Hand-over after the visit to the inspection-cell builder

They need a six-axis collaborative arm with an optical inspection head, to check weld seams on process tanks from a mobile platform. They sell the cells through regional dealers and expect 800 a year. It is a middle-priced product: buyers compare prices, but a cell that stands still costs them more.

- Payload 10 kg, head included. The head may weigh 8 kg at most and reach 500 mm beyond the tool face.
- Reach 1350 mm, from the shoulder axis to the last axis.
- Each axis of the bare arm turns at least 150° either way, at 150°/s or more.
- The tool returns to a point within 0.1 mm.
- The arm without its head stays under 45 kg, so that two people can lift it.
- The platform gives 48 V DC, and 500 W on average.
- Protection is IP54: there is grinding dust and splashed water.
- People work beside it without a fence (ISO 10218-1, ISO/TS 15066). If power fails, it must hold its load.
- Dealers must be able to change one joint on site with hand tools.

Given interfaces:
- The tool face is ISO 9409-1-50-4-M6, because the customer also fits other tools.
- The arm stands upright on a plate under the platform's deck, with four M10 on a 190 mm circle and two 8 mm dowels on a 128 mm circle. The foot must fit a 250 mm circle.
- The customer has chosen the cameras. One is a 12-megapixel C-mount camera, 44 mm square and 56 long, with a 75 mm lens. The other is a 3D camera, 124 x 156 x 71 mm and 1.3 kg, which looks the same way.

We are a turning, milling and assembly shop. We can't cut precision gears or wind motors, and tooling has to pay for itself at 800 arms a year.

# The design

**What the shoulder has to hold**

I start with the arm stretched level and the tool pointing outward. I take the load's centre 100 mm beyond the tool face, which puts it 1.44 m from the shoulder. With estimated masses, the moment is 9.81 x (4 x 0.32 + 5.5 x 0.65 + 2.5 x 0.95 + 5.5 x 1.25 + 0.5 x 1.32 + 10 x 1.44) = 286 N m. These are upper arm, elbow joint, forearm, wrist joints, tool end and payload. The same sum gives about 121 N m at the elbow and 19 N m at the first wrist axis. The wrist can also bend so that its 102.5 mm offset counts too. The load then lies at 1.47 m, and the three axes hold about 290, 125 and 23 N m, which is the worst case.

The links are 647 and 600.5 mm, and the second wrist offset adds 102.5, which makes 1350. If both links lay in one plane, the forearm would run into the upper arm well before it folded back. I set it 123.5 mm aside. Folded, the 76 mm forearm then clears the 116 mm upper arm by 27.5 mm.

**Three joint sizes, one construction**

A single joint size would save tooling. But three wrist joints of 9.5 kg instead of 5.5 kg for all three would add 23 kg at 1.25 m, or 282 N m, which doubles the shoulder's load. Six sizes would need six sets of dies. I settle on three: large for base and shoulder, medium for the elbow, small for the wrist.

For the reducer, a planetary gear is cheaper, but one arcminute of backlash is 0.39 mm at full reach. I buy strain wave gears with crossed roller bearings, sizes 32, 25 and 17, and frameless motors. Both leave the middle open for wires. With 75% efficiency in the gear:

- Large: 0.13 N m/A x 24 A x 120 x 0.75 = 281 N m, 450 at peak.
- Medium: 0.125 x 15 x 100 x 0.75 = 141 N m, 200 at peak.
- Small: 0.115 x 4 x 100 x 0.75 = 34.5 N m, 70 at peak.

The base carries no weight in its turning direction, but it must swing about 35 kg m², and its own rotor adds about 9 through the gear. At 450 N m it reaches 178°/s in some 0.3 s. At that speed the large motor turns at 3560 rpm and makes 39.6 V peak between lines, which a 48 V bridge can still drive.

Each joint sits in a T-shaped A356 housing, with the output at the nose, a neighbouring link or joint at the side port and the electronics under a rear cap. Milling from solid wastes most of the block, and pressure dies cost too much for 800 to 2400 housings a year. Gravity dies with three slides suit that number. They ask for 2° of draft in the port's pockets. The bores for gear, stator and rear plate are cut in one chucking, because they centre the gear's cam and the motor. The caps are PC-ABS mouldings.

**Taking a joint off on site**

A bolted flange needs screw access from inside a closed housing, and a clamp ring stands out from the arm. Instead, hexagon screws stand loosely in the port of each coupling. At the base and the second wrist joint that port is a turned spacer, held by cap screws. The next piece passes its keyholes over their heads and twists by 10°, and an open-jaw torque spanner tightens them through the gap. One radial screw locates the angle. Twelve M6 at 9 kN on a 118 mm circle hold 12 x 9000 x 0.15 x 0.059 = 956 N m on degreased faces, against 700 in the hardest emergency stop. A rubber band then closes the gap, and an acetal ring lets it turn against the housing.

The links are 6061 tubes, bonded to turned fittings and pinned. Cast links would need two long cored dies. The upper tube is 116 x 5, bored to 107 at its ends. There the 700 N m of the hardest emergency stop give 700 000 / 42 300 = 17 MPa. Tripled at the pin's hole that is 50 MPa, and 6061-T6 yields at about 276, so stiffness matters here and strength doesn't. Only the elbow bend has to be cast, on a sand core.

**Catching a falling arm**

A plain friction brake on the motor needs a strong magnet and more length. I use a four-toothed disc that a spring-loaded pin catches; a small solenoid holds the pin down while there is power. A rigid catch could break the gear at speed, so the disc slips between two linings. In the large joint it slips at 2 x 0.3 x 385 N x 0.019 m x 120 = 527 N m at least, against 290 held, and at about 700 with the highest friction, 0.4. The price is free travel. The pin may wait for up to a quarter turn of the motor, which is 0.75° at the shoulder, or 18 mm at full reach, and the other joints add theirs. That can crush a hand under the head, so when power fails, an energy store must keep the pins down until the drives have lifted each joint to where a tooth rests on its pin at once; its size has to be worked out.

One magnet ring turns with the motor. Another sits on a thin tube that brings the output's angle to the rear, so a single read head serves both. At 18 bits, one step is 0.03 mm at 1350 mm.

**Wires that twist, and wires that stay outside**

Supply and CAN run from board to board through these tubes. In the wrist, 175° over 101.5 mm of free wire is about 1720° a metre, so I specify fine-stranded wire and close its bushes at mid travel. The supply is AWG14 as far as the elbow, where a 12 A fuse guards the thinner wires beyond.

The head's two 5 mm cables can't pass the wrist tube's 6.5 mm bore. They go outside in a conduit on four straps, where a dealer can renew them.

**A head that comes off whole**

The 75 mm lens needs distance, but the light works best close to the seam. So the camera sits at the back, and a 272 mm barrel carries hood, ring light and window forward. Four screws release the barrel for focusing. The 3D camera stands on a bracket above the cast housing. Six M5 from the wrist's side release the whole head from its adapter, which fits the standard tool face.

**Order of assembly**

Each joint is built on the bench: stator, gear with motor shaft and rotor, rear plate, output flange, brake, encoders, board, wires. The arm then grows outward from the foot. At each coupling the wires are connected, and the caps close last. Head and conduit follow.

**What it meets, and where it is thin**

- Payload and reach: 10 kg at 1350 mm are met for moving: 450, 200 and 70 N m at peak face 290, 125 and 23. Raising the load slowly at full reach takes 290 / (0.13 x 120 x 0.75) = 24.8 A, over the rated 24 A, so the controller must limit how long that lasts. For holding without end the torque suffices: at a standstill the gear's friction helps to carry the load, so its loss drops out and 0.13 x 24 x 120 = 374 N m face 290. But those 290 N m take 290 / (0.13 x 120) = 18.6 A, and a standing motor can have 1.41 times that, 26.2 A, in one phase. That phase then takes (26.2 / 24)² = 1.19 times its rated heat. Whether the winding bears this is to be tested; until then the controller lets a joint stand with more than the rated current in a phase for 30 s at most, and then lifts it onto its brake.
- Travel: met by the bare arm's joints, with 170° at the elbow and 175° elsewhere, against 150°. Over the platform's deck the shoulder can't use all of it. From 165° at the elbow the wrist's caps can meet the shoulder, which the controller's collision model prevents. With the head on, the second wrist axis has only 155° in all.
- Speed: met by calculation, 178°/s at the slowest axes against 150°/s.
- Return within 0.1 mm: to be tested.
- Mass: 38.5 of 45 kg for the arm and 7 of 8 kg for the head, both met as estimates until weighed.
- Head length: met, 446 of 500 mm.
- Supply: 48 V is met. A move can draw 40 A for a second; the buyer must be asked whether the platform gives that. The head needs 24 V, 1.5 A, which a 60 W converter in the control cabinet makes from it. At 90% efficiency this draws 24 x 1.5 / 0.9 = 40 W. With the 10 A in the mean for which the arm's supply is laid out, that makes 48 x 10 + 40 = 520 W, over the 500 W average. So the controller holds the arm to 460 W in the mean; whether the cycles allow that is to be tested.
- IP54: to be tested. First the head's back plate, lid, camera mount and barrel need seals, and so do the two spacers and the tool ring; these aren't in the model yet.
- Both collaboration standards: missed. Full speed fails beside people, with the load at 3.1 x 1.47 = 4.6 m/s. Two safety scanners, at opposite corners of the platform so that they see all round it, must slow the arm when someone comes near, to a speed to be worked out from ISO/TS 15066; cycles then take longer. The fields that they watch have to be worked out too, and what they draw comes off the arm's 460 W.
- Holding without power: missed until the energy store is worked out, because the arm first drops through the free travel above. After that the brakes hold it by calculation; catching at full speed is to be tested.
- Joint change with hand tools: met for the couplings, plugs and terminals. The locating screw has 0.2 mm of play in its hole, so the arm must be calibrated again afterwards; how a dealer does that on site has to be worked out.
- Tool face, foot pattern and both cameras: met. The foot is 220 mm across, within its 250 mm circle.
- Price: not costed. Before release it has to be worked out, and with it whether the dies and moulds pay at 800 arms a year.

The conduit is the weakest spot. Near the ends of travel I estimate bends of 29 mm radius at the elbow and 45 mm at base and shoulder, too tight for every cycle. Programs should stay clear of those ends, and the conduit counts as a wearing part. But a standstill costs the buyer dearly, so these spans must be led in wider bends before release. The base bearing's tilting moment, and the 700 N m that a catch puts through the large gear, must still be confirmed with the gear's supplier.

The model below still lacks:

- Scanners, energy store, the head's 24 V converter, the seals named above and wider bends for the conduit: they hold up its release.

design.py (build123d, millimetres) builds the pieces and their assembly, and ends with product, the parts list, where each made piece names the folder of its shop programs. Its other words: bodies: what moves as one, the first standing still; joins: how the copies of a body hold; joints: a tree, each at 0 in the pose drawn; stops: copies that meet at the end of a range; couples: gears, screws, belts and cables; followers: pushed along until they touch; springs: their two ends; order: each copy with the way it comes from, and how far; show: about six seconds of the product at work; stands: false if it is held, hung or bolted down; mounted: what a wall, door or bench holds; yearly: how many are made in a year; spec: the ratings, loads, sizes and flows of such a product; drives: what moves each axis; tools: tool points with their payload; harnesses: wires and cables with their ends, holds and runs, cut to length; tolerances: datums, sizes and fits that matter, by piece. Part 1 of 4:

FILE: design.py
"""Six-axis collaborative arm, 10 kg and 1350 mm, with an optical inspection head."""

import math
from collections import defaultdict
from dataclasses import dataclass
from typing import NamedTuple

from build123d import *


# ---------------------------------------------------------------- Axes and pose
SHOULDER_HEIGHT = 163
SHOULDER_OFFSET = 197
UPPER_ARM = 647
ELBOW_OFFSET = 123.5
FOREARM = 600.5
WRIST_1_OFFSET = 127.8
WRIST_2_OFFSET = 102.5
TOOL_OFFSET = 94
TRAVEL = 175
UPPER_ARM_LEAN = 6  # from upright, toward +x
FOREARM_LEAN = 216.5
WRIST_LEAN = -2
WRIST_SWING = -11

# ---------------------------------------------------------------- Fits and fasteners
EDGE = 0.3  # broken edge and lead-in
LEAD_IN = 0.5
PILOT_PLAY = 0.04
SPIGOT_PLAY = 0.12
ADAPTER_PLAY = 0.08  # takes up the scatter of both pin holes, so that spigot and pin enter the tool flange together
REGISTER_PLAY = 0.01  # least play in each of the four fits between cam and circular spline, which together let the cam stand 0.02 off its axis
COAXIAL, PIN_POSITION = 0.025, 0.03  # diameters of the zones
ONE_CHUCKING, TWO_CHUCKINGS = 0.03, 0.05  # plus or minus, on the lengths that set the encoder's gap and the springs' room
BEARING_FIT = 0.01  # k5, ground
BEARING_PLAY = 0.01  # the front and tail outer rings are bonded, the rear one floats
BOND_GAP = 0.1
PRESS = 0.03
DRILL_POINT = 140
PITCH = {2.5: 0.45, 3: 0.5, 4: 0.7, 5: 0.8, 6: 1, 8: 1.25, 12: 1.5}
CLEARANCE = {2.5: 2.9, 3: 3.4, 4: 4.5, 5: 5.5, 6: 6.6, 8: 9, 10: 11}
CAP_HEAD = {2.5: 4.5, 3: 5.5, 4: 7, 5: 8.5, 6: 10, 8: 13}
CAP_KEY = {2.5: 2, 3: 2.5, 4: 3, 5: 4, 6: 5, 8: 6}
HEX_HEAD = {3: (5.5, 2), 4: (7, 2.8), 6: (10, 4)}  # across flats, height
CAPTIVE_WASHER = {3: (6, 0.5), 4: (8, 0.8), 6: (11, 1.6)}  # ISO 10673, small: 160 to 230 MPa on the flanks of a keyhole
SPACER_FLATS = {3: 5, 4: 7}
SUNK_HEAD = {2.5: 5.6, 3: 6.72, 4: 8.96, 5: 11.2}


def polar(radius, angle):
    return radius * math.cos(math.radians(angle)), radius * math.sin(math.radians(angle))


def slope(angle):
    return math.tan(math.radians(angle))


class Screws(NamedTuple):
    """Screws spaced evenly on a circle."""

    count: int
    thread: float
    length: float
    circle: float
    start: float = 0

    @property
    def angles(self):
        return [self.start + 360 * k / self.count for k in range(self.count)]

    @property
    def spots(self):
        return [polar(self.circle / 2, angle) for angle in self.angles]


class Ring(NamedTuple):
    bore: float
    outside: float
    width: float


class Holes(NamedTuple):
    """Like holes in one face, whose normal points out of the metal."""

    name: str
    face: Plane
    spots: list
    d: float
    depth: float
    kind: str = "through"  # or "flat", "reamed", "tapped", "tapped through"
    counterbore: tuple = ()  # diameter, depth
    countersink: float = 0
    fine: float = 0  # a pitch other than the coarse one

    @property
    def pitch(self):
        return self.fine or PITCH[self.d]

    @property
    def drill(self):
        return self.d - self.pitch if self.kind.startswith("tapped") else self.d - 0.2 if self.kind == "reamed" else self.d

    @property
    def drill_depth(self):
        return self.depth + (1.6 * self.pitch if self.kind == "tapped" else 1 if self.kind == "reamed" else 0)


# ---------------------------------------------------------------- Joint modules
# A module's axis is z, its output points to -z and its side port to +x; the origin is where the two axes cross.
RIM_TILT = 16
RIM_BEAD = 0.6
RIM_BEAD_HEIGHT = 2.5
SWELL = 0.75  # the body stands this far proud of the nose
BAND_STRETCH = 0.022
BAND_SQUEEZE = 0.14  # taken by a lip on the port's rim
MOUTH_DEPTH = 2
TWIST = 10  # locks the keyholes on the standing screws
COUPLING_START = 10
# Tightened to 10, 3 and 1.2 N m, the M6, M4 and M3 give 9, 4.2 and 2.3 kN each, under two thirds of what their threads in A356 bear:
# on degreased faces (mu 0.15 at least) the couplings hold 950, 380 and 105 N m
PORT_RIBS = 12
POCKET_DRAFT = 2
POCKET_LEAD = 1.5  # the pockets begin this far above the machined seat
GASKET, GASKET_GAP = 3, 2.2  # self-adhesive closed cell foam, stuck to the cap and squeezed by a quarter
CAP_RIB = (1.3, 1.2, 1.6)  # its tip: width, thickness, and how far it enters the housing
CAP_PLAY = 0.15
CAP_DRAFT = 1.2
CROWN_DRAFT, NOTCH_DRAFT = 12, 5
SEAL_WIDTH = 4
BEARING_LIP = 1
END_PLAY = 0.2
CUP_ROOM = 0.75  # round the cup, where it lies inside the crossed roller bearing
AIR_GAP = 0.5
FLAT_DEPTH = 0.5

# Places round the rear plate, in degrees from the side port
THREE_POSTS, SIX_POSTS = (80, 180, 280), tuple(range(30, 360, 60))
BOARD_ANGLES = (28, 163, 300)
CAP_RIB_ANGLES = (25, 100, 160, 200, 262, 335)
PLATE_ANGLES = {THREE_POSTS: (97, 197, 325), SIX_POSTS: (105, 195, 315)}  # between the posts
LEADS_ANGLE = 53
THERMISTOR_ANGLE = 40  # its socket on the drive board
BRAKE_ANGLE = 130
READER_ANGLE = 230
STAGE_ANGLE = 75  # the drive's row of switches

# Brake and encoders, with heights above the rear plate
DISC_HEIGHT = 4.3
DISC_THICKNESS = 1.5
LINING, LINING_FRICTION = 0.5, (0.3, 0.4)
PRESSURE_WASHER = 1
HUB_FLAT, WASHER_PLAY = 1, 0.2  # two flats key the washer, so that nothing turns on spring or circlip
COLLAR_HEIGHT = DISC_HEIGHT + DISC_THICKNESS + LINING
WASHER_HEIGHT = DISC_HEIGHT - LINING - PRESSURE_WASHER
SHIM = 0.5  # chosen from 0.1 to 0.9 by a depth gauge on the rear bearing, which sets the motor encoder's gap within 0.15
DISC_TEETH = 4  # at top speed a gap lasts 3 ms, in which the pin rises 1 into the disc
TOOTH = (11, 4)  # width at root and tip
TOOTH_GAP = 2.5  # from the tips to the pin's axis
SET_SCREW = (2.5, 4)
HUB_SCREW_ANGLES = (160, 250)
PIN_HEAD = 3
PIN_OVERTRAVEL = 0.5  # the armature seats before the pin's head does
PIN_STROKE = 3
PIN_PLAY = 0.02
SPRING_FITTED, SPRING_FREE = 6, 10.2
SOLENOID_FOOT = PIN_OVERTRAVEL + PIN_HEAD + PIN_STROKE
SOLENOID_TOP = 23
PLUNGER, ARMATURE, ARMATURE_FOOT = 2, (5, 7), 11
RELEASE_BUTTON = (3, 28.5)  # diameter, top: with the cap off, a finger on it frees the joint
SPACER_SPAN = 18  # between the two spacers of a read head
SHORT_SPACER = 13
BOARD_SPACER = 25
POST = 40
STUD = {3: 4, 4: 6}
READER_THICKNESS = 1
READER_SIZE = (-22.5, 4, 26)  # inner edge, outer edge, width
READER_REACH = 18.75  # from the screws in to the sensors
SENSOR_CHIP, READ_GAP = 0.9, 0.4
# Each encoder ring has two nonius tracks of 1.28 wide poles on a steel back; at the other ring's sensor their field has fallen below 1%
MAGNET_THICKNESS = 1.4
MOTOR_MAGNET_HEIGHT = SHORT_SPACER - SENSOR_CHIP - READ_GAP - MAGNET_THICKNESS
OUTPUT_MAGNET_HEIGHT = SHORT_SPACER + READER_THICKNESS + SENSOR_CHIP + READ_GAP  # its hub is set on a feeler gauge
SHAFT_TOP = 11.2
TAIL_SEAT_DEPTH = 14
ENCODER_HUB_TOP = 22.2
ENCODER_SCREW_HEIGHT = 20
BOARD_THICKNESS = 1.6
TUBE_TOP = 22.5
TUBE_FLANGE_THICKNESS = 2.5
BUSH_LENGTH = BOARD_THICKNESS  # one bush sits in the tube flange, its twin in the board
BUSH_BARB = 0.5
BUSH_SLIT = 1  # the bushes go round the wires once these are threaded
BARB_ROOM = 2

# Heat bridge from the switches of base, shoulder and elbow to the rear plate, with y toward the switches
STAGE_RADIUS = 23.5
BRIDGE_LENGTH = 35
BRIDGE_FOOT = (34.5, 43.5)
BRIDGE_ARM = (18.5, 21.3)  # underside, top
BRIDGE_SCREW, BRIDGE_GRIP = 25, 19
BRIDGE_SCREWS = [(x, sum(BRIDGE_FOOT) / 2) for x in (-11, 11)]
PAD_WIDTH, PAD_THICKNESS, PAD_GAP = 7, 1.2, 1


class BrakePin(NamedTuple):
    bush: Ring  # DIN 179
    length: float
    head: float
    hollow: float  # depth of the spring's hole in the shank
    spring: tuple  # outside, wire, active coils
    solenoid: tuple  # along the radius, across it

    floor = property(lambda p: PIN_OVERTRAVEL - p.length + p.hollow - SPRING_FITTED)  # under the spring
    span = property(lambda p: p.solenoid[1] + 7)


@dataclass(frozen=True)
class Core:
    """Shaft seats, brake, encoders and board; the medium joint shares the large one's."""

    name: str
    seal: Ring
    front_bearing: Ring
    rear_bearing: Ring
    tube_seal: Ring
    tail_bearing: Ring
    wave_spring: Ring  # as fitted
    wave_strip: tuple  # thickness, free height, newtons as fitted
    rotor_seat: float
    shaft_bore: float
    cam_seat: tuple  # depth of the cam's pocket for the shaft's end, and the web that its screws pass
    cam_screws: Screws
    tube: tuple  # outside, wall
    tube_flange: float
    tube_socket: float
    tube_screws: Screws
    bundle: float
    collar: float
    disc_seat: float
    spring_room: float
    circlip: tuple  # DIN 471: thickness, diameter of the groove, land
    circlip_room: float  # sunk into the rear plate
    magnet: float
    pole_pairs: int
    pin: BrakePin
    pin_radius: float
    reader_radius: float
    board_radius: float
    board_screw_radius: float

    hub_seat = property(lambda c: c.rear_bearing.bore)
    tube_hub = property(lambda c: 2 * c.tube[0] - 4)
    tube_bore = property(lambda c: c.tube[0] - 2 * c.tube[1])
    bush_seat = property(lambda c: c.tube_bore - BUSH_BARB)  # passes the CAN plug
    thermistor_radius = property(lambda c: c.board_radius - 8)
    tooth_tip = property(lambda c: c.pin_radius - TOOTH_GAP)


# The brake springs give 0.5 and 0.7 N with the pin in the disc, 1.7 and 2.5 N with it pushed out
SMALL_CORE = Core("Small", seal=Ring(22, 28, SEAL_WIDTH), front_bearing=Ring(20, 27, 4), rear_bearing=Ring(15, 24, 5), tube_seal=Ring(8, 12, 3), tail_bearing=Ring(8, 12, 3.5),
                  wave_spring=Ring(20.2, 23.6, 1.5), wave_strip=(0.3, 2.4, 32), rotor_seat=18, shaft_bore=10, cam_seat=(3, 3), cam_screws=Screws(4, 2.5, 6, 17, 45),
                  tube=(8, 0.75), tube_flange=27, tube_socket=12, tube_screws=Screws(6, 2.5, 6, 19, 30), bundle=3.9,
                  collar=28, disc_seat=20, spring_room=0.55, circlip=(1.2, 19, 1.5), circlip_room=0, magnet=30, pole_pairs=32,
                  pin=BrakePin(Ring(5, 8, 12), length=13, head=9, hollow=0, spring=(4.6, 0.35, 5), solenoid=(10, 11)), pin_radius=29.5,
                  reader_radius=30, board_radius=34, board_screw_radius=30.5)
LARGE_CORE = Core("Large", seal=Ring(32, 42, SEAL_WIDTH), front_bearing=Ring(30, 42, 7), rear_bearing=Ring(25, 37, 7), tube_seal=Ring(12, 18, 3), tail_bearing=Ring(12, 18, 4),
                  wave_spring=Ring(31, 36.4, 2), wave_strip=(0.4, 3.5, 55), rotor_seat=28, shaft_bore=16, cam_seat=(4.5, 6), cam_screws=Screws(4, 3, 10, 25, 45),
                  tube=(12, 1.25), tube_flange=40, tube_socket=16, tube_screws=Screws(6, 3, 8, 31, 30), bundle=4.9,
                  collar=44, disc_seat=32, spring_room=0.95, circlip=(1.5, 30.3, 2.6), circlip_room=3, magnet=56, pole_pairs=64,
                  pin=BrakePin(Ring(6, 10, 10), length=14, head=10, hollow=4.5, spring=(3.6, 0.35, 7.5), solenoid=(13, 16)), pin_radius=35.5,
                  reader_radius=43, board_radius=47, board_screw_radius=42)


class Crown(NamedTuple):
    """A cap's raised top, and the shoulder that falls from it to the skirt."""

    radius: float
    height: float
    shift: float  # toward the side port
    notch: float  # width of a screw's seat
    shoulder: tuple  # three points of its arc: radius, and fall from the foot of the raised top
    shoulder_shift: float  # toward the side port, so that it falls furthest where the rim is lowest
    rounding: float
    skirt: float


@dataclass(frozen=True)
class Joint:
    name: str
    core: Core
    d: float  # nose and side port
    nose: float
    port: float
    rim: float  # height of the slanted rear rim at the port's side
    blend: float
    rib: float
    spigot: float
    recess: float
    keyhole_disc: float
    keyhole: float
    band: float
    ring: float  # width of the sliding ring
    coupling: Screws
    locating: tuple  # thread, length
    window: float
    post_thread: float
    post_radius: float
    post_angles: tuple
    cap_wall: float
    crown: Crown
    rear_bore: float
    gear_size: int
    ratio: int
    gear: float
    gear_screws: Screws
    roller: Ring  # inner ring of the crossed roller bearing
    roller_well: tuple  # how far that ring stands forward, and how deep the cup lies in it
    flange_screws: Screws
    flange_grip: float
    cup: tuple  # diameter, length, width of the teeth
    cam: tuple  # bore and width of the flexible bearing on it
    front_plate: float
    stator: Ring
    winding: float
    torque_constant: float  # N m for 1 A rms
    amps: float  # rms, at the rated torque
    rotor_sleeve: float
    rear_pilot: float
    rear_plate: float
    plate_screw: float
    disc_spring: tuple  # thickness, free height, newtons as fitted, where its force hardly changes with the height

    body = property(lambda j: j.d / 2 + SWELL)
    gap = property(lambda j: j.band + j.ring)
    output = property(lambda j: j.nose + j.gap)  # to the rim of the next port
    mouth = property(lambda j: j.spigot + 2.4)
    flange_face = property(lambda j: -j.output - j.recess)
    roller_front = property(lambda j: -j.nose + MOUTH_DEPTH)
    roller_face = property(lambda j: j.roller_front - j.roller_well[0])
    roller_neck = property(lambda j: j.roller.outside - 3)
    roller_back = property(lambda j: j.roller_front + j.roller.width)
    cup_foot = property(lambda j: j.roller_back - j.roller_well[1])
    gear_back = property(lambda j: j.cup_foot + j.cup[1])
    cup_end = property(lambda j: j.gear_back - 1)
    cam_face = property(lambda j: j.cup_end - j.core.cam_seat[0])
    cam_front = property(lambda j: j.cam_face - j.core.cam_seat[1])
    gear_seat = property(lambda j: j.gear_back + j.front_plate)
    front_bearing = property(lambda j: j.gear_back + SEAL_WIDTH + BEARING_LIP)
    hub_end = property(lambda j: j.front_bearing + j.core.front_bearing.width)
    stack_front = property(lambda j: j.hub_end + j.rotor_sleeve)
    stack_back = property(lambda j: j.stack_front + j.stator.width)
    rear_bearing = property(lambda j: j.stack_back + j.winding + 1)
    rear_seat = property(lambda j: j.rear_bearing + j.rear_pilot)
    pilot_bore = property(lambda j: j.stator.outside - 2)
    deck = property(lambda j: j.rear_seat + j.rear_plate)  # top of the rear plate
    tube_front = property(lambda j: j.flange_face + BUSH_LENGTH + BARB_ROOM)
    window_floor = property(lambda j: j.stator.outside / 2 + 3.5)
    leads_radius = property(lambda j: j.rear_bore / 2 - j.window / 4 - 1.5)
    cap_seat = property(lambda j: j.deck + POST + j.cap_wall)
    cap_top = property(lambda j: j.cap_seat + 1.4 * j.post_thread)
    bearing_top = property(lambda j: j.rear_bearing - END_PLAY + j.core.rear_bearing.width)
    bearing_lip = property(lambda j: j.bearing_top + j.core.wave_spring.width)
    hub_foot = property(lambda j: j.bearing_top + SHIM)
    coupling_reach = property(lambda j: j.coupling.length - j.keyhole_disc - CAPTIVE_WASHER[j.coupling.thread][1])
    pin_in_housing = property(lambda j: j.core.pin_radius > j.stator.outside / 2)


LARGE = Joint("Large", LARGE_CORE, d=140, nose=88, port=84, rim=73, blend=7, rib=4, spigot=134, recess=6, keyhole_disc=8, keyhole=12, band=9, ring=3,
              coupling=Screws(12, 6, 20, 118, COUPLING_START), locating=(3, 8), window=24, post_thread=4, post_radius=57.5, post_angles=SIX_POSTS, rear_bore=134,
              cap_wall=2.5, crown=Crown(radius=63, height=7, shift=0, notch=10, shoulder=((67, 0), (71, 13), (73, 32)), shoulder_shift=2, rounding=4.5, skirt=3),
              gear_size=32, ratio=120, gear=126, gear_screws=Screws(12, 5, 65, 115, 15), roller=Ring(32, 96, 18), roller_well=(0.5, 0),
              flange_screws=Screws(8, 8, 20, 72), flange_grip=10, cup=(82, 34, 14), cam=(58.9, 12), front_plate=5,
              stator=Ring(66, 104, 34), winding=8, torque_constant=0.13, amps=24, rotor_sleeve=3, rear_pilot=6, rear_plate=10, plate_screw=16, disc_spring=(0.7, 1.75, 385))
MEDIUM = Joint("Medium", LARGE_CORE, d=120, nose=68, port=82, rim=67, blend=6, rib=3.5, spigot=114, recess=6, keyhole_disc=8, keyhole=9, band=7.5, ring=3,
               coupling=Screws(12, 4, 16, 101, COUPLING_START), locating=(3, 8), window=22, post_thread=4, post_radius=51.5, post_angles=THREE_POSTS, rear_bore=115,
               cap_wall=2.5, crown=Crown(radius=51, height=1.5, shift=2, notch=10, shoulder=((54.5, 0), (59.5, 4.5), (64, 20)), shoulder_shift=2, rounding=6, skirt=6),
               gear_size=25, ratio=100, gear=108, gear_screws=Screws(12, 4, 55, 98, 15), roller=Ring(32, 80, 15), roller_well=(0.5, 0),
               flange_screws=Screws(8, 6, 20, 62), flange_grip=11, cup=(62, 27, 10), cam=(45.2, 9), front_plate=5,
               stator=Ring(53, 85, 23), winding=7, torque_constant=0.125, amps=15, rotor_sleeve=2, rear_pilot=6, rear_plate=10, plate_screw=16, disc_spring=(0.6, 1.45, 182))
SMALL = Joint("Small", SMALL_CORE, d=76, nose=45.5, port=49, rim=41, blend=5, rib=2.5, spigot=71, recess=4.5, keyhole_disc=6, keyhole=7, band=6, ring=2,
              coupling=Screws(10, 3, 12, 61, COUPLING_START), locating=(2.5, 6), window=14, post_thread=3, post_radius=31, post_angles=THREE_POSTS, rear_bore=72,
              cap_wall=2, crown=Crown(radius=32, height=1, shift=1.5, notch=8, shoulder=((34, 0), (37.5, 3), (41, 13)), shoulder_shift=1.5, rounding=4, skirt=4.5),
              gear_size=17, ratio=100, gear=68, gear_screws=Screws(8, 3, 35, 62, 22.5), roller=Ring(24, 52, 10), roller_well=(6.5, 11.5),
              flange_screws=Screws(8, 4, 8, 39), flange_grip=3.5, cup=(43, 26.5, 6), cam=(30.3, 6), front_plate=4,
              stator=Ring(31, 50, 14), winding=4, torque_constant=0.115, amps=4, rotor_sleeve=1, rear_pilot=3, rear_plate=4.5, plate_screw=10, disc_spring=(0.35, 0.95, 72))
SHOULDER_SPACER = SHOULDER_OFFSET - LARGE.port - LARGE.output
WRIST_SPACER = WRIST_1_OFFSET - SMALL.port - SMALL.output
SPACER_SCREW = {"Large": 16, "Small": 20}

# ---------------------------------------------------------------- Foot, under the platform's deck
FOOT_D, FOOT_FLANGE, FOOT_BORE = 220, 12, 106  # across the lugs, their thickness
FOOT_PLINTH, FOOT_LUG, FOOT_LUG_BLEND = 152, 34, 20
FOOT_HEIGHT = SHOULDER_HEIGHT - LARGE.output
FOOT_DRAFT, FOOT_ROOT, FOOT_ROUNDING = 1.2, 2.5, 1
FOOT_BOLTS = Screws(4, 10, 30, 190, 45)
FOOT_DOWEL, FOOT_DOWEL_CIRCLE = 8, 128
INLET_HEIGHT, INLET_SEAT, INLET_SPOT, INLET_HOLE, INLET_FLANGE = 35, 66, 38, 20, (26, 2.5)
INLET_SCREWS = Screws(4, 2.5, 8, 28, 45)

# ---------------------------------------------------------------- Links
UPPER_TUBE = (116, 5)  # outside, wall
FOREARM_TUBE = (76, 4)
BOND_LENGTH = 30
TUBE_PIN = (6, 8)  # clocks and locks each bond, flush on the far side of the tube
SHOULDER_COLLAR, SHOULDER_FLARE = 7, 15
ELBOW_COLLAR, ELBOW_TAPER = 4, 8
WRIST_COLLAR = 10
UPPER_TUBE_START = LARGE.port + LARGE.band + SHOULDER_COLLAR + SHOULDER_FLARE
UPPER_TUBE_LENGTH = UPPER_ARM - MEDIUM.port - MEDIUM.band - ELBOW_COLLAR - ELBOW_TAPER - UPPER_TUBE_START
ELBOW_DROP = ELBOW_OFFSET - MEDIUM.output
ELBOW_NECK = 88
PARTING_DRAFT = 3
ELBOW_WALL = 5
ELBOW_BORE, ELBOW_RING = 86, 19
ELBOW_NECK_BORE = 58
# Round sections of the bend, each from its inner point (x, z) to its outer one
ELBOW_SECTIONS = [((MEDIUM.d / 2, 0), (-MEDIUM.d / 2, 0)), ((60, -1.5), (-58.5, -22)), ((60.3, -3), (-49, -46)), ((61, -4.3), (-31, -65)),
                  ((62.3, -5.4), (-8, -77)), ((65, -6.2), (17, -82)), ((70, -6.7), (42, -83)), ((78, -7), (66, -83)),
                  ((ELBOW_NECK, FOREARM_TUBE[0] / 2 - ELBOW_DROP), (ELBOW_NECK, -FOREARM_TUBE[0] / 2 - ELBOW_DROP))]
FOREARM_TUBE_LENGTH = FOREARM - SMALL.port - SMALL.band - WRIST_COLLAR - ELBOW_NECK

# ---------------------------------------------------------------- Tool end: z = 0 is the tool face, ISO 9409-1-50-4-M6
TOOL_REGISTER = (63, 6)
REGISTER_COAT = 0.02  # turned this much under size, so that it is h8 once anodised
TOOL_RECESS = (31.5, 6)
TOOL_SCREWS = Screws(4, 6, 20, 50, 45)
TOOL_PIN = (6, 12)
TOOL_LENGTH = TOOL_OFFSET - SMALL.output
TOOL_BODY = 29
TOOL_ROOM, TOOL_FLOOR = 52, 13
TOOL_RING_SCREWS = Screws(10, 3, 12, SMALL.coupling.circle, 18)
TOOL_SOCKET_HEIGHT, TOOL_SOCKET_SEAT, TOOL_SOCKET_THREAD, TOOL_SOCKET_PITCH = 22, 37, 8, 1
SOCKET_CAP, SOCKET_CAP_KNURLS = (11, 10), 30
TOOL_BOARD, TOOL_BOARD_FLAT, TOOL_BOARD_SPACER = 50, 21, 3
TOOL_BOARD_SCREWS = Screws(2, 3, 8, 41, 90)

# ---------------------------------------------------------------- Inspection head: z leaves the tool face, y is up
ADAPTER_LENGTH = 20
ADAPTER_PLATE, ADAPTER_CORNER = (110, 85, 10), 2
ADAPTER_PILOT = (16, 4)
ADAPTER_GRIP = 13
ADAPTER_SCREWS = [(x, y) for x in (-48, 48) for y in (-34, 0, 34)]  # from the wrist's side, so that the head comes off whole
HEAD_PIN = (0, 35)
BACK_PLATE = 6
HEAD_BACK = ADAPTER_LENGTH + BACK_PLATE
HEAD_FRONT = 140
HEAD_TIP = 205
HEAD_CORNERS = [(192, 79), (100, 79), (63, 96), (-98, 96), (-98, -90), (63, -90), (100, -79), (192, -79)]
HEAD_CORNER, HEAD_WALL, HEAD_FLOOR, HEAD_DRAFT, HEAD_BOSS = 5, 4, 5, 1, 8
HEAD_SCREWS = [(187, 73), (145, 73), (104, 73), (40, 90), (-40, 90), (-92, 90), (-92, -84), (-30, -84), (56, -84), (104, -73), (145, -73), (187, -73), (199, 0)]
BARREL_X = 128
LID, LID_OPENING = (114, 4), 80
LID_SCREWS = Screws(4, 3, 10, 96, 45)
BARREL = (100, 2.5)
BARREL_SCREWS = Screws(4, 3, 8, BARREL[0], 45)  # the barrel comes off to focus the lens
MOUNT_PILOT, MOUNT_FLANGE, MOUNT_SPIGOT, MOUNT_WEB = (68, 4), 4, 16, 4
MOUNT_SEAT = BARREL[0] - 2 * BARREL[1] - 0.3
MOUNT_SCREWS = Screws(6, 4, 12, 80)
CAMERA = (44, 56)
CAMERA_SCREWS = Screws(4, 3, 8, 48, 45)
C_MOUNT = (25.4, 4)
LENS = (110, 44, 4)  # length, front glass and its thickness
HOOD, HOOD_BACK, HOOD_LENGTH, HOOD_SOCKET, HOOD_BEVEL = 154, 404, 42, 12, 16
HOOD_FLOOR = 16
BARREL_LENGTH = HOOD_BACK + HOOD_SOCKET - HEAD_FRONT - MOUNT_FLANGE
LIGHT = Ring(86, 132, 14)
LIGHT_SCREWS = Screws(4, 4, 20, 120, 45)
WINDOW = (144, 3, 6)  # diameter, thickness, depth of its seat
GLAND_SPOT = (-68, 24)
CLAMP, CLAMP_REACH = Ring(10, 12.4, 10), 11
CLAMP_SCREW, CLAMP_TURN = 31, 45  # on the housing's far end, from its rim
SENSOR = (124, 68, 156)
SENSOR_AT = (-66, 104, 10)  # middle of its lower rear edge
SENSOR_COVER = (56, 2.5, 6)  # raised on the far half of its top: width, height, margin
SENSOR_COVER_SCREWS, SENSOR_SCREW_HEAD = [(x, y) for x in (-52, 42) for y in (8, 60)], 5.5
SENSOR_SOCKETS = [(-32, 51), (-32, 25), (-13, 25)]
SENSOR_SCREWS = [(x, z) for x in (-12, 42) for z in (30, 85)]
BRACKET_X = (-98, 18)
BRACKET_ANGLE = (60, 100, 8)  # hanging leg, top leg, wall
BRACKET_GROOVES, BRACKET_GROOVE = (-76, -40, -4), (16, 4)
BRACKET_SCREWS = [(x, y) for x in BRACKET_GROOVES[::2] for y in (56, 82)]
PLUG_LENGTH, SOCKET_LENGTH = 40, 12

# ---------------------------------------------------------------- Conduit and its straps
CONDUIT, CONDUIT_BORE = 25.6, 19
STRAP = (5, 1.2)


class Strap(NamedTuple):
    """A cable tie in a figure of eight round link and conduit; its twisted waist holds the conduit off the link and aims it."""

    link: str
    end: str
    along: float  # from the link's joint
    angle: float  # the side on which the conduit lies
    lock: float  # and that of the tie's lock
    waist: float
    twist: float  # of the conduit about the waist
    tilt: float  # of the conduit away from the link

    piece = property(lambda s: f"{s.link.capitalize()} strap at the {s.end}")
    d = property(lambda s: (FOREARM_TUBE if s.link == "forearm" else UPPER_TUBE)[0])
    eye = property(lambda s: Pos(s.d / 2 + s.waist, 0) * Rot(-s.twist, 0, 0) * Rot(0, s.tilt, 0) * Pos((CONDUIT + STRAP[1]) / 2, 0))


# The two at the elbow let the loop slip over the joint's cap as the forearm turns, so that it doesn't wind up on the housing
STRAPS = [Strap("upper arm", "shoulder", along=148, angle=146, lock=70, waist=6, twist=95, tilt=-26),
          Strap("upper arm", "elbow", along=540, angle=110, lock=0, waist=16, twist=10, tilt=9),
          Strap("forearm", "elbow", along=110, angle=-44, lock=120, waist=15, twist=-5, tilt=-8),
          Strap("forearm", "wrist", along=522, angle=-32, lock=120, waist=3, twist=-3, tilt=8)]


# ================================================================ Features that many pieces share
def level(z, up=True):
    """The plane at height z, looking up or down."""
    return Plane((0, 0, z), (1, 0, 0), (0, 0, 1 if up else -1))


def from_below(spots):
    return [(x, -y) for x, y in spots]


def side(x, z):
    """The plane that looks along +x, with its own x upward."""
    return Plane((x, 0, z), (0, 0, 1), (1, 0, 0))


def half_section(outside, inside=(), edge=EDGE):
    """Section of a round piece from its steps (diameter, from, to), rising along z; steps that don't meet are joined by a cone. Square outer corners are broken."""
    corners = [(d / 2, z) for d, *ends in outside for z in ends]
    corners += [(d / 2, z) for d, *ends in inside for z in ends][::-1] or [(0, corners[-1][1]), (0, corners[0][1])]
    corners = [Vector(p) for p, q in zip(corners, corners[1:] + corners[:1]) if math.dist(p, q) > 1e-6]
    turns = [(b, b - a, c - b) for a, b, c in zip(corners[-1:] + corners, corners, corners[1:] + corners[:1])]
    sharp = [at for at, u, v in turns if at.X > 0 and u.cross(v).Z > 0 and abs(u.dot(v)) < 1e-6 and min(u.length, v.length) > 1.5 * edge]
    with BuildSketch(Plane.XZ) as section:
        Polygon(*corners, align=None)
        if edge and sharp:
            chamfer([v for v in section.vertices() if any((Vector(v) - at).length < 1e-6 for at in sharp)], edge)
    return section.sketch


def turned(outside, inside=(), edge=EDGE, holes=()):
    with BuildPart() as piece:
        revolve(half_section(outside, inside, edge), Axis.Z)
        drill(holes)
    return piece.part


def plain_ring(bore, outside, width, edge=EDGE):
    return turned([(outside, 0, width)], [(bore, 0, width)], edge)


def hole_section(h):
    rim = [(h.d / 2, 0)]
    if h.counterbore:
        rim = [(h.d / 2, -h.counterbore[1]), (h.counterbore[0] / 2, -h.counterbore[1]), (h.counterbore[0] / 2, 0)]
    if h.countersink:
        rim = [(h.d / 2, (h.d - h.countersink) / 2), (h.countersink / 2, 0)]
    floor = [(0, -h.depth)]
    if h.drill_depth > h.depth:
        floor = [(0, -h.drill_depth - h.drill / 2 / slope(DRILL_POINT / 2)), (h.drill / 2, -h.drill_depth), (h.drill / 2, -h.depth)]
    with BuildSketch(Plane.XZ) as section:
        Polygon(*floor, (h.d / 2, -h.depth), *rim, (0, 0), align=None)
    return section.sketch


def drill(holes):
    """Cuts the holes into the piece that is being built."""
    for h in holes:
        with BuildPart(mode=Mode.PRIVATE) as hole:
            revolve(hole_section(h), Axis.Z)
        with Locations(h.face), Locations(*h.spots):
            add(hole.part, mode=Mode.SUBTRACT)


def tapped(name, face, spots, thread, engaged):
    return Holes(name, face, spots, thread, round(engaged + 1.5 * PITCH[thread] + 0.3, 1), "tapped")


def clearance(name, face, spots, thread, depth, sunk=0):
    return Holes(name, face, spots, CLEARANCE[thread], depth, counterbore=(CAP_HEAD[thread] + 1, sunk) if sunk else ())


def pair(radius, angle, span=SPACER_SPAN):
    """The two spacers of a solenoid or read head."""
    return [tuple(Vector(radius, y).rotate(Axis.Z, angle))[:2] for y in (-span / 2, span / 2)]


# ================================================================ Keyhole coupling
# A coupling's plane lies on the rim of the port; z points out of the port and x to the locating screw.
def radial(j, rim, diameter):
    return Plane(rim.from_local_coords((diameter / 2, 0, -j.recess / 2)), rim.z_dir, rim.x_dir)


def port_holes(j, rim, through=0):
    seat, screws = rim.offset(-j.recess), j.coupling
    standing = (Holes("coupling threads", seat, screws.spots, screws.thread, through, "tapped through") if through else
                tapped("coupling threads", seat, screws.spots, screws.thread, j.coupling_reach))
    return [standing, Holes("locating hole", radial(j, rim, j.d), [(0, 0)], j.locating[0] + 0.2, (j.d - j.spigot) / 2 + 0.5)]


def locating_thread(j, rim):
    return tapped("locating thread", radial(j, rim, j.spigot), [(0, 0)], j.locating[0], j.locating[1] - (j.d - j.spigot) / 2)


def keyholes(j, rim):
    radius = j.coupling.circle / 2
    with BuildSketch() as keyhole:
        SlotArc(Edge.make_circle(radius, start_angle=0, end_angle=TWIST), CLEARANCE[j.coupling.thread])
        with Locations(polar(radius, TWIST)):
            Circle(j.keyhole / 2)
    with BuildSketch(rim.offset(-j.recess)) as pattern:
        for angle in j.coupling.angles:
            add(keyhole.sketch, rotation=angle)
    return pattern.sketch


def port_bore(j):
    return j.coupling.circle - 2 * CAP_HEAD[j.coupling.thread]


# ================================================================ Housing and cap
def port_rim(j):
    return side(j.port, 0)


def rear_rim(j):
    return Plane((0, 0, j.rim - j.body * slope(RIM_TILT)), Vector(1, 0, slope(RIM_TILT)), Vector(-slope(RIM_TILT), 0, 1))


def tee(j, stock=0):
    """Body and side port as plain cylinders; stock lengthens nose and port."""
    with BuildPart() as plain:
        with BuildSketch(level(-j.nose - stock).rotated((0, 0, 180))):
            Circle(j.body)
        extrude(amount=2 * j.d)
        with BuildSketch(side(0, 0)):
            Circle(j.d / 2)
        extrude(amount=j.port + stock)
    return plain.part


def styled(j, plain, stock=0):
    """Gives the T its blend, the S-shaped step round the nose and the beaded, slanted rim."""
    radius = j.d / 2

    def in_throat(edge):
        return all(abs(math.hypot(p.X, p.Y) - j.body) + abs(math.hypot(p.Y, p.Z) - radius) < 0.01 for p in (edge @ 0.3, edge @ 0.6))

    with BuildPart() as skin:
        add(plain)
        fillet(skin.edges().filter_by(GeomType.BSPLINE).filter_by(in_throat), j.blend)
        with BuildPart(mode=Mode.SUBTRACT):
            with BuildSketch(Plane.XZ):
                with BuildLine():
                    step = Spline((-1.1 * radius, -j.nose + 1.5), (-0.8 * radius, -j.nose + 0.06 * j.d), (-0.4 * radius, -0.42 * j.d), (0.15 * radius, -0.35 * j.d),
                                  (0.62 * radius, -0.43 * j.d), (0.88 * radius, -j.nose + 0.05 * j.d), (radius, -j.nose - 0.1 * j.d))
                    Polyline(step @ 1, (-1.1 * radius, (step @ 1).Y), step @ 0)
                make_face()
            extrude(amount=j.d, both=True)
            Cylinder(radius, 4 * j.d, rotation=(0, 0, 180), mode=Mode.SUBTRACT)
        with BuildPart():
            Cylinder(j.body + RIM_BEAD, 2 * j.d, rotation=(0, 0, 180))
            Cylinder(j.body - 1, 2 * j.d, mode=Mode.SUBTRACT)
            split(bisect_by=rear_rim(j).offset(-RIM_BEAD_HEIGHT), keep=Keep.TOP)
        split(bisect_by=rear_rim(j).offset(stock), keep=Keep.BOTTOM)
    return skin.part


def housing_bores(j):
    return [(j.mouth, -j.nose, j.roller_front), (j.gear, j.roller_front, j.gear_seat), (j.stator.outside, j.gear_seat, j.stack_back),
            (j.pilot_bore, j.stack_back, j.rear_seat), (j.rear_bore, j.rear_seat, j.rim + 2)]


def port_pockets(j):
    """The drafted pockets between the ribs of the side port, and its wire window."""
    seat = port_rim(j).offset(POCKET_LEAD - j.recess)
    hub, boss = 0.13 * j.d, j.coupling.thread + 1
    ring = j.coupling.circle / 2 - j.coupling.thread - j.rib
    with BuildSketch(seat) as cells:
        Circle(ring)
        Circle(hub + j.rib, mode=Mode.SUBTRACT)
        with PolarLocations(ring / 2, PORT_RIBS):
            Rectangle(ring + 2, j.rib, mode=Mode.SUBTRACT)
        Polygon((0, 0), polar(j.d, -360 / PORT_RIBS), polar(j.d, 360 / PORT_RIBS), align=None, mode=Mode.SUBTRACT)
        Rectangle(j.d, j.window + 2 * j.rib, align=(Align.MIN, Align.CENTER), mode=Mode.SUBTRACT)
        fillet([v for v in cells.vertices() if all(e.length > j.rib for e in cells.edges() if v in e.vertices())], j.rib / 2)
        Circle(hub)
        pitch = math.pi * j.coupling.circle / j.coupling.count
        with PolarLocations(j.coupling.circle / 2 - 0.5, j.coupling.count, COUPLING_START + 180 / j.coupling.count):
            SlotOverall(pitch - 2 * boss, 1.6 * j.coupling.thread, rotation=90)
    with BuildPart() as pockets:
        extrude(cells.sketch, amount=-0.2 * j.d, taper=POCKET_DRAFT)
        Cylinder(j.d / 2, 2 * j.d, rotation=(0, 0, 180), mode=Mode.SUBTRACT)
        with BuildSketch(seat):
            with Locations(((ring - hub / 2) / 2, 0)):
                RectangleRounded(ring + hub / 2, j.window, 3)
        extrude(amount=j.window_floor - seat.origin.X, taper=POCKET_DRAFT)
    return pockets.part


def leads_slot(j):
    """Inner and outer centre, and width, of the slot through which the motor's leads rise."""
    return polar(j.stator.outside / 2 - j.window / 4, LEADS_ANGLE), polar(j.leads_radius, LEADS_ANGLE), j.window / 2


def plate_spots(j):
    return [polar(j.post_radius - 0.5, angle) for angle in PLATE_ANGLES[j.post_angles]]


def pin_holes(j, z):
    """The seat of the brake pin's bush and the spring's pocket, in the face at that height."""
    pin, spot, below = j.core.pin, [polar(j.core.pin_radius, BRAKE_ANGLE)], j.deck - z
    return [Holes("spring pocket", level(z), spot, pin.bush.bore + 0.5, -pin.floor - below, "flat"), Holes("pin bush", level(z), spot, pin.bush.outside, pin.bush.width - below, "reamed")]


def housing_port_threads(j):
    """Those that would leave only a skin toward the rear bore are tapped through into it."""
    threads = port_holes(j, port_rim(j))[0]
    end = j.port - j.recess - threads.drill_depth - threads.drill / 2 / slope(DRILL_POINT / 2)
    through = [(z, y) for z, y in threads.spots if z > j.rear_seat and math.hypot(end, y) < j.rear_bore / 2 + 1]
    blind = threads._replace(spots=[spot for spot in threads.spots if spot not in through])
    return [blind, threads._replace(spots=through, depth=threads.drill_depth + 2, kind="tapped through")] if through else [blind]


def housing_holes(j):
    gear = j.gear_screws
    holes = [tapped("gear threads", level(j.gear_seat, up=False), from_below(gear.spots), gear.thread, j.roller_front + gear.length - j.gear_seat),
             tapped("rear plate threads", level(j.rear_seat), plate_spots(j), j.post_thread, j.plate_screw - j.rear_plate), port_holes(j, port_rim(j))[1]]
    return holes + (pin_holes(j, j.rear_seat) if j.pin_in_housing else [])


def housing(j):
    with BuildPart() as piece:
        add(tee(j))
        with BuildPart(mode=Mode.SUBTRACT):
            revolve(half_section([(j.d - 1, -j.nose, j.rim + 2)], edge=0), Axis.Z)
            revolve(half_section([(2 * j.d, -j.nose, j.rim + 2)], housing_bores(j)), Axis.Z, mode=Mode.SUBTRACT)
        with BuildSketch(port_rim(j)):
            Circle(j.spigot / 2)
        extrude(amount=-j.recess, mode=Mode.SUBTRACT)
        add(port_pockets(j), mode=Mode.SUBTRACT)
        inner, outer, width = leads_slot(j)
        with BuildSketch(level(j.rear_seat)):
            SlotCenterPoint((Vector(inner) + Vector(outer)) / 2, outer, width)
        extrude(amount=j.stack_back - j.rear_seat, mode=Mode.SUBTRACT)
        drill(housing_holes(j) + housing_port_threads(j))
    return styled(j, piece.part)


def screw_notch(j, inset):
    """The seat of one screw, open to the outside; with inset, the boss that it makes in the cap, rounded at its root."""
    floor, top, width = j.cap_seat - inset, j.cap_top - inset + (0.1 if inset else j.cap_wall), j.crown.notch + 2 * inset
    with BuildPart() as notch:
        with BuildSketch(level(floor)):
            SlotCenterPoint((j.body, 0), (j.post_radius, 0), width)
        extrude(amount=top - floor, taper=-NOTCH_DRAFT)
        fillet(notch.edges().group_by(Axis.Z)[0], (j.cap_wall + inset) / 2)
        with BuildSketch(level(top)):
            SlotCenterPoint((j.body, 0), (j.post_radius, 0), 2 * width)
        extrude(amount=1)
        fillet(notch.faces().filter_by(Plane.XY).sort_by(Axis.Z)[1].inner_wires()[0].edges(), 0.6 * j.cap_wall)
    return notch.part


def cap_body(j, inset=0):
    """The cap's outside, or with inset its inside, running on past the rim."""
    crown, low = j.crown, rear_rim(j).origin.Z - j.body * slope(RIM_TILT) - 4
    top, foot, edge = j.cap_top - inset, j.body + 0.2 - inset, crown.radius - inset
    arc = [(radius - inset * min(0.5 + fall / 40, 1), top - crown.height - fall) for radius, fall in crown.shoulder]
    stepped = not inset or crown.height > j.cap_wall  # a low step doesn't show inside
    with BuildPart() as body:
        with Locations((0, 0, low)):
            Cone(foot, foot - j.d * slope(CAP_DRAFT), j.d, align=(Align.CENTER, Align.CENTER, Align.MIN))
        with BuildPart(mode=Mode.INTERSECT):
            with BuildSketch(Plane.XZ.shift_origin((crown.shoulder_shift, 0, 0))) as section:
                with BuildLine():
                    shoulder = ThreePointArc(arc[0] if stepped else (edge, top), *arc[1:])
                    Polyline(shoulder @ 1, ((shoulder @ 1).X + 2, 0), (0, 0), (0, (shoulder @ 0).Y), shoulder @ 0)
                make_face()
                fillet(section.vertices().sort_by_distance(shoulder @ 0)[0], crown.rounding - inset)
            revolve(axis=Axis((crown.shoulder_shift, 0, 0), (0, 0, 1)))
        if stepped:
            with BuildSketch(Plane.XZ.shift_origin((crown.shift, 0, 0))) as section:
                depth = 2 * crown.height
                Polygon((0, top - depth), (edge + depth * slope(CROWN_DRAFT), top - depth), (edge, top), (0, top), align=None)
                fillet(section.vertices().sort_by_distance((edge, top))[0], j.cap_wall / 2 if inset else LEAD_IN)
            revolve(axis=Axis((crown.shift, 0, 0), (0, 0, 1)))
        notch = screw_notch(j, inset)
        with Locations(*(Rot(0, 0, angle) for angle in j.post_angles)):
            add(notch, mode=Mode.SUBTRACT)
    return body.part


def cap_parting(j):
    """The skirt's upper edge."""
    return Plane(Pos(0, 0, GASKET_GAP + j.crown.skirt) * rear_rim(j).location)


def cap_skirt(j):
    """It narrows toward the rim, so that parting line and gate lie clear of the gasket."""
    stretch, radius = math.hypot(1, slope(RIM_TILT)), j.body + RIM_BEAD
    with BuildPart() as skirt:
        for plane, half in ((rear_rim(j), radius), (cap_parting(j), radius + (GASKET_GAP + j.crown.skirt) * slope(CAP_DRAFT))):
            with BuildSketch(plane):
                Ellipse(half * stretch, half)
        loft(ruled=True)
    return skirt.part


def post_spots(j):
    return [polar(j.post_radius, angle) for angle in j.post_angles]


def cap_ribs(j):
    """They run on past the rim: the gasket lies round their tips, which centre the cap in the housing."""
    width, thickness, entry = CAP_RIB
    outer = j.rear_bore / 2 - CAP_PLAY
    with BuildPart() as ribs:
        for angle in CAP_RIB_ANGLES:
            rim, rim_outside = (rear_rim(j).origin.Z + polar(radius, angle)[0] * slope(RIM_TILT) for radius in (outer, j.body))
            tip, above = rim - entry, GASKET + LEAD_IN
            with BuildPart():
                with BuildSketch(level(tip).rotated((0, 0, angle))):
                    with Locations((outer - thickness, 0)):
                        Rectangle(j.body - outer, width, align=(Align.MIN, Align.CENTER))
                extrude(amount=j.cap_top - tip, taper=-0.5)
                with BuildSketch(Plane.XZ.rotated((0, 0, angle))):
                    Polygon((outer - EDGE, tip), (j.body, tip), (j.body, rim_outside + above), (outer, rim + above), (outer, tip + 2 * LEAD_IN), align=None)
                extrude(amount=width, both=True, mode=Mode.SUBTRACT)
        add(cap_body(j, j.cap_wall / 2), mode=Mode.INTERSECT)
    return ribs.part


def cap(j):
    with BuildPart() as piece:
        add(cap_body(j))
        add(cap_skirt(j))
        add(cap_body(j, j.cap_wall), mode=Mode.SUBTRACT)
        split(bisect_by=rear_rim(j).offset(GASKET_GAP), keep=Keep.TOP)
        add(cap_ribs(j))
        drill([clearance("screw holes", level(j.cap_seat), post_spots(j), j.post_thread, j.cap_wall)])
    return piece.part


def gasket(j):
    stretch = math.hypot(1, slope(RIM_TILT))
    with BuildPart() as piece:
        with BuildSketch():
            Ellipse((j.body + RIM_BEAD / 2) * stretch, j.body + RIM_BEAD / 2)
            Ellipse((j.rear_bore / 2 + 0.5) * stretch, j.rear_bore / 2 + 0.5, mode=Mode.SUBTRACT)
        extrude(amount=GASKET)
    return piece.part


# ================================================================ Output side
def flange_holes(j):
    screws, small = j.flange_screws, j.core.tube_screws
    thickness = j.roller_face - j.flange_face
    return [clearance("bearing screws", level(j.flange_face, up=False), from_below(screws.spots), screws.thread, thickness, thickness - j.flange_grip),
            tapped("tube flange threads", level(j.flange_face + TUBE_FLANGE_THICKNESS, up=False), from_below(small.spots), small.thread, small.length - TUBE_FLANGE_THICKNESS),
            locating_thread(j, level(-j.output))]


def output_flange(j):
    back, pocket, pilot = j.flange_face + j.keyhole_disc, j.flange_face + TUBE_FLANGE_THICKNESS, j.roller_face + 3
    with BuildPart() as piece:
        revolve(half_section([(j.spigot - SPIGOT_PLAY, j.flange_face, back), (j.roller_neck, back, j.roller_face), (j.roller.bore - PILOT_PLAY, j.roller_face, pilot)],
                             [(j.core.tube_flange + 0.5, j.flange_face, pocket), (j.core.tube_hub, pocket, pilot)], LEAD_IN), Axis.Z)
        extrude(keyholes(j, level(-j.output)), amount=j.keyhole_disc, mode=Mode.SUBTRACT)
        drill(flange_holes(j))
    return piece.part


def sliding_ring(j):
    """Floats between the sealing band and the housing's nose, on which z = 0 lies."""
    end = MOUTH_DEPTH - 0.2
    return turned([(j.d, -j.ring, 0), (j.mouth - 0.2, 0, end)], [(j.spigot + 0.2, -j.ring, end)], edge=0)


def sealing_band(j):
    lip, middle = -round(BAND_SQUEEZE * j.band, 1), (j.d + j.spigot) / 2
    return turned([(middle + 0.5, lip, lip), (j.d - 2 * LEAD_IN, 0, 0), (j.d, LEAD_IN, j.band)],
                  [(middle - 0.5, lip, lip), (j.spigot + 2 * LEAD_IN, 0, 0), (round(j.spigot * (1 - BAND_STRETCH), 1), 0, j.band)], LEAD_IN)

def tube_flange_holes(c):
    thread = c.tube_screws.thread
    return [Holes("screw holes", level(0, up=False), c.tube_screws.spots, CLEARANCE[thread], TUBE_FLANGE_THICKNESS, countersink=SUNK_HEAD[thread])]


def tube_flange(c):
    stop = BUSH_LENGTH + BARB_ROOM
    end = stop + c.tube_socket
    return turned([(c.tube_flange, 0, TUBE_FLANGE_THICKNESS), (c.tube_hub - PILOT_PLAY, TUBE_FLANGE_THICKNESS, end)],
                  [(c.bush_seat, 0, BUSH_LENGTH), (c.bush_seat + 2 * BUSH_BARB, BUSH_LENGTH, stop), (c.tube[0], stop, end)], holes=tube_flange_holes(c))


def wire_tube_steps(j):
    """The end that is pressed into the flange, and the ground length for seal, tail bearing and encoder hub."""
    c = j.core
    return [(c.tube[0] + PRESS, 0, c.tube_socket), (c.tube[0] - BEARING_PLAY, c.tube_socket, j.deck + TUBE_TOP - j.tube_front)]


def wire_tube(j):
    steps = wire_tube_steps(j)
    return turned(steps, [(j.core.tube_bore, 0, steps[-1][2])], 0.25)


def wire_bush(c):
    seat, tip = c.bush_seat, BUSH_LENGTH + 3 * BUSH_BARB
    with BuildPart() as piece:
        revolve(half_section([(seat + 1, -2, -2), (seat + 4, -1, 0), (seat + 0.2, 0, BUSH_LENGTH - EDGE), (seat + 2 * BUSH_BARB, BUSH_LENGTH, BUSH_LENGTH), (seat - 0.5, tip, tip)],
                             [(c.bundle + 2, -2, -2), (c.bundle, 0.5, BUSH_LENGTH), (c.bundle + 0.8, tip, tip)]), Axis.Z)
        Box(seat, BUSH_SLIT, 4 * tip, align=(Align.MIN, Align.CENTER, Align.CENTER), mode=Mode.SUBTRACT)
    return piece.part


# ================================================================ Gear, bought as a unit with its crossed roller bearing
def roller_outer_ring(j):
    middle, race = j.roller_front + j.roller.width / 2, j.roller.outside + 0.1
    return turned([(j.gear - REGISTER_PLAY, j.roller_front, j.roller_back)],
                  [(race, j.roller_front, middle - 2.5), (race + 5, middle, middle), (race, middle + 2.5, j.roller_back)],
                  holes=[clearance("gear screws", level(j.roller_back), j.gear_screws.spots, j.gear_screws.thread, j.roller.width)])


def roller_threads(j):
    return [Holes("flange threads", level(j.roller_face, up=False), from_below(j.flange_screws.spots), j.flange_screws.thread, j.cup_foot - j.roller_face, "tapped through")]


def roller_inner_ring(j):
    """In the wrist it is a pot round the closed end of the cup, which so has its full length."""
    middle, race = j.roller_front + j.roller.width / 2, j.roller.outside
    well = [(j.cup[0] + 2 * CUP_ROOM, j.cup_foot, j.roller_back)] if j.roller_well[1] else []
    return turned([(j.roller_neck, j.roller_face, j.roller_front), (race, j.roller_front, middle - 2.5), (race + 5, middle, middle), (race, middle + 2.5, j.roller_back)],
                  [(j.roller.bore, j.roller_face, j.cup_foot), *well], holes=roller_threads(j))


def circular_spline(j):
    d, _, teeth = j.cup
    return turned([(j.gear - REGISTER_PLAY, j.roller_back, j.gear_back)],
                  [(j.roller.outside + 2, j.roller_back, j.gear_back - teeth - 1), (d + 0.4, j.gear_back - teeth - 1, j.gear_back)],
                  holes=[clearance("gear screws", level(j.gear_back), j.gear_screws.spots, j.gear_screws.thread, j.gear_back - j.roller_back)])


def flexspline(j):
    d, boss = j.cup[0], j.cup_foot + 1.5
    return turned([(j.roller.bore + 8, j.cup_foot, boss), (d, boss, j.cup_end)], [(j.roller.bore, j.cup_foot, boss + 1), (d - 1.4, boss + 1, j.cup_end)], edge=0)


def cam_holes(j):
    screws = j.core.cam_screws
    return [clearance("shaft screws", level(j.cam_front, up=False), from_below(screws.spots), screws.thread, j.core.cam_seat[1])]


def wave_generator(j):
    """The cam in its flexible ball bearing. It is centred on the shaft's end and screwed on from the output's side; with it off, the shaft seal draws out."""
    c, (cam, width) = j.core, j.cam
    with BuildPart() as piece:
        revolve(half_section([(cam, j.cam_front, j.cup_end)], [(c.shaft_bore, j.cam_front, j.cam_face), (c.seal.bore, j.cam_face, j.cup_end)]), Axis.Z)
        revolve(half_section([(j.cup[0] - 1.6, j.cup_end - width, j.cup_end)], [(cam, j.cup_end - width, j.cup_end)]), Axis.Z)
        drill(cam_holes(j))
    return piece.part


# ================================================================ Motor
def shaft_holes(j):
    screws = j.core.cam_screws
    return [tapped("cam threads", level(j.cam_face, up=False), from_below(screws.spots), screws.thread, screws.length - j.core.cam_seat[1])]


def shaft_end(j):
    return j.deck + SHAFT_TOP


def shaft_steps(j):
    """The cam's pilot with the seal's track, and the seats of front bearing, rotor, rear bearing and brake hub."""
    c, hub = j.core, j.bearing_top - END_PLAY
    return [(c.seal.bore - REGISTER_PLAY, j.cam_face, j.front_bearing),
            (c.front_bearing.bore + BEARING_FIT, j.front_bearing, j.hub_end - END_PLAY), (c.rotor_seat - PILOT_PLAY, j.hub_end - END_PLAY, j.rear_bearing - END_PLAY),
            (c.rear_bearing.bore + BEARING_FIT, j.rear_bearing - END_PLAY, hub), (c.hub_seat - PILOT_PLAY, hub, shaft_end(j))]


def shaft_bores(j):
    """The seats of the wire tube's seal and tail bearing, and the bore between them."""
    c, seal, tail = j.core, j.cam_face + j.core.tube_seal.width, shaft_end(j) - TAIL_SEAT_DEPTH
    return [(c.tube_seal.outside, j.cam_face, seal), (c.shaft_bore, seal, tail), (c.tail_bearing.outside + 2 * BEARING_PLAY, tail, shaft_end(j))]


def motor_shaft(j):
    c = j.core
    with BuildPart() as piece:
        revolve(half_section(shaft_steps(j), shaft_bores(j)), Axis.Z)
        with Locations(level(j.deck + COLLAR_HEIGHT)), Locations(*(Rot(0, 0, angle) * Pos(c.hub_seat / 2 - FLAT_DEPTH, 0) for angle in HUB_SCREW_ANGLES)):
            Box(2, c.hub_seat, SHAFT_TOP, align=(Align.MIN, Align.CENTER, Align.MIN), mode=Mode.SUBTRACT)
        drill(shaft_holes(j))
    return piece.part


def front_plate_holes(j):
    return [clearance("gear screws", level(j.gear_back, up=False), from_below(j.gear_screws.spots), j.gear_screws.thread, j.front_plate)]


def front_plate(j):
    bearing, lip = j.core.front_bearing, j.gear_back + SEAL_WIDTH
    return turned([(j.gear - REGISTER_PLAY, j.gear_back, j.gear_seat), (bearing.outside + bearing.width + 1, j.gear_seat, j.hub_end)],
                  [(j.core.seal.outside, j.gear_back, lip), (bearing.outside - 3, lip, j.front_bearing), (bearing.outside + BEARING_PLAY, j.front_bearing, j.hub_end)], holes=front_plate_holes(j))


def board_spots(c):
    return [polar(c.board_screw_radius, angle) for angle in BOARD_ANGLES]


def spacer_pairs(c):
    return pair(c.pin_radius, BRAKE_ANGLE, c.pin.span) + pair(c.reader_radius, READER_ANGLE)


def rear_plate_holes(j):
    c, top = j.core, level(j.deck)
    spacers = board_spots(c) + spacer_pairs(c)
    holes = [clearance("plate screws", top, plate_spots(j), j.post_thread, j.rear_plate), Holes("post threads", top, post_spots(j), j.post_thread, j.rear_plate, "tapped through")]
    if j.pin_in_housing:
        return holes + [Holes("spacer threads", top, spacers, 3, j.rear_plate, "tapped through")]
    return holes + [tapped("spacer threads", top, spacers, 3, STUD[3]), *pin_holes(j, j.deck),
                    tapped("heat bridge threads", top.rotated((0, 0, STAGE_ANGLE - 90)), BRIDGE_SCREWS, 3, BRIDGE_SCREW - BRIDGE_GRIP)]


def rear_plate_notches(j):
    """Angle, radius of the inner centre and width of the notches for the bus and for the motor's leads."""
    return [(0, j.window_floor + j.window / 2 - 1, j.window), (LEADS_ANGLE, j.leads_radius, j.window / 2)]


def bush_notch(j):
    """The same for a brake pin's bush that stands in the housing."""
    return [(BRAKE_ANGLE, j.core.pin_radius, j.core.pin.bush.outside + 0.3)] if j.pin_in_housing else []


def notches(places, z=0):
    with BuildSketch(level(z)) as sketch:
        for angle, radius, width in places:
            SlotCenterPoint(polar(radius + 10, angle), polar(radius, angle), width)
    return sketch.sketch


def rear_plate(j):
    c, floor = j.core, j.deck - j.core.circlip_room
    recess = [(c.collar + 2, floor, j.deck)] if c.circlip_room else []
    with BuildPart() as piece:
        revolve(half_section([(j.pilot_bore - 2 * REGISTER_PLAY, j.rear_bearing, j.rear_seat), (j.rear_bore - 4, j.rear_seat, j.deck)],
                             [(c.rear_bearing.outside + BEARING_PLAY, j.rear_bearing, j.bearing_lip), (c.wave_spring.bore + 1, j.bearing_lip, floor), *recess]), Axis.Z)
        extrude(notches(rear_plate_notches(j) + bush_notch(j), j.rear_seat), amount=j.rear_plate, mode=Mode.SUBTRACT)
        drill(rear_plate_holes(j))
    return piece.part


def stator(j):
    bore, outside, _ = j.stator
    front, back = j.stack_front - j.winding, j.stack_back + j.winding
    return turned([(outside - 4, front, j.stack_front), (outside - PILOT_PLAY, j.stack_front, j.stack_back), (outside - 4, j.stack_back, back)],
                  [(bore + 3, front, j.stack_front), (bore, j.stack_front, j.stack_back), (bore + 3, j.stack_back, back)])


def rotor(j):
    seat = j.core.rotor_seat
    return turned([(j.core.front_bearing.bore + 2, j.hub_end, j.stack_front), (j.stator.bore - 2 * AIR_GAP, j.stack_front, j.stack_back)], [(seat, j.hub_end, j.stack_back)])


def race(bearing):
    return round(bearing.bore + 0.32 * (bearing.outside - bearing.bore), 1)


def ball_row(bearing, play=0):
    d, middle, half = race(bearing) + play, bearing.width / 2, bearing.width / 4
    return [(d, 0, middle - half), (d + 2 * half, middle - half / 4, middle + half / 4), (d, middle + half, bearing.width)]


def inner_ring(bearing):
    return turned(ball_row(bearing), [(bearing.bore, 0, bearing.width)], min(EDGE, bearing.bore / 60))


def outer_ring(bearing):
    return turned([(bearing.outside, 0, bearing.width)], ball_row(bearing, play=0.1), min(EDGE, bearing.bore / 60))


def wave_spring(c):
    """Three waves preload both motor bearings; the crests are drawn a little into the lip that they press."""
    (bore, outside, height), thickness = c.wave_spring, c.wave_strip[0]
    rise = height + END_PLAY - thickness
    with BuildPart() as piece:
        for half in (0, 180):
            rims = [Edge.make_spline([(*polar(d / 2, angle), rise * (1 - math.cos(math.radians(3 * angle))) / 2) for angle in range(half, half + 181, 15)],
                                     [polar(1, half + 90), polar(1, half + 270)]) for d in (bore, outside)]
            extrude(Face.make_surface_from_curves(*rims), amount=thickness, dir=(0, 0, 1))
    return piece.part


def shim(c):
    return plain_ring(c.hub_seat + 0.1, c.hub_seat + 3, SHIM, edge=0)


def shaft_seal(seal):
    bore, outside, width = seal
    return turned([(outside + 0.1, 0, width)], [(outside - 2.5, 0, 1), (bore - 0.2, 1.5, 2), (bore + 1.5, width, width)])


# ================================================================ Brake and encoders, with z = 0 on the rear plate
def set_screw_hole(outside, bore, height, angle=0):
    return Holes("set screw", Plane(Rot(0, 0, angle) * side(outside / 2, height).location), [(0, 0)], SET_SCREW[0], (outside - bore) / 2 + 0.4, "tapped through")


def brake_hub_holes(c):
    return [set_screw_hole(c.collar, c.hub_seat, (COLLAR_HEIGHT + MOTOR_MAGNET_HEIGHT) / 2, angle) for angle in HUB_SCREW_ANGLES]


def brake_hub(j):
    """With its set screws loose it lifts off the shaft with disc and encoder ring; the circlip lies open on its underside."""
    c, foot, collar = j.core, j.hub_foot - j.deck, COLLAR_HEIGHT
    clip = WASHER_HEIGHT - c.spring_room
    groove = clip - c.circlip[0], clip + 0.1
    land = groove[0] - c.circlip[2]
    with BuildPart() as piece:
        revolve(half_section([(c.hub_seat + 2.8, foot, land), (c.disc_seat - PILOT_PLAY, land, collar), (c.collar, collar, MOTOR_MAGNET_HEIGHT)], [(c.hub_seat, foot, MOTOR_MAGNET_HEIGHT)]), Axis.Z)
        revolve(half_section([(c.collar, *groove)], [(c.circlip[1], *groove)], edge=0), Axis.Z, mode=Mode.SUBTRACT)
        with Locations((0, 0, DISC_HEIGHT)), PolarLocations(c.disc_seat / 2 - HUB_FLAT, 2, 90):
            Box(2 * HUB_FLAT, c.disc_seat, DISC_HEIGHT - foot, align=(Align.MIN, Align.CENTER, Align.MAX), mode=Mode.SUBTRACT)
        drill(brake_hub_holes(c))
    return piece.part
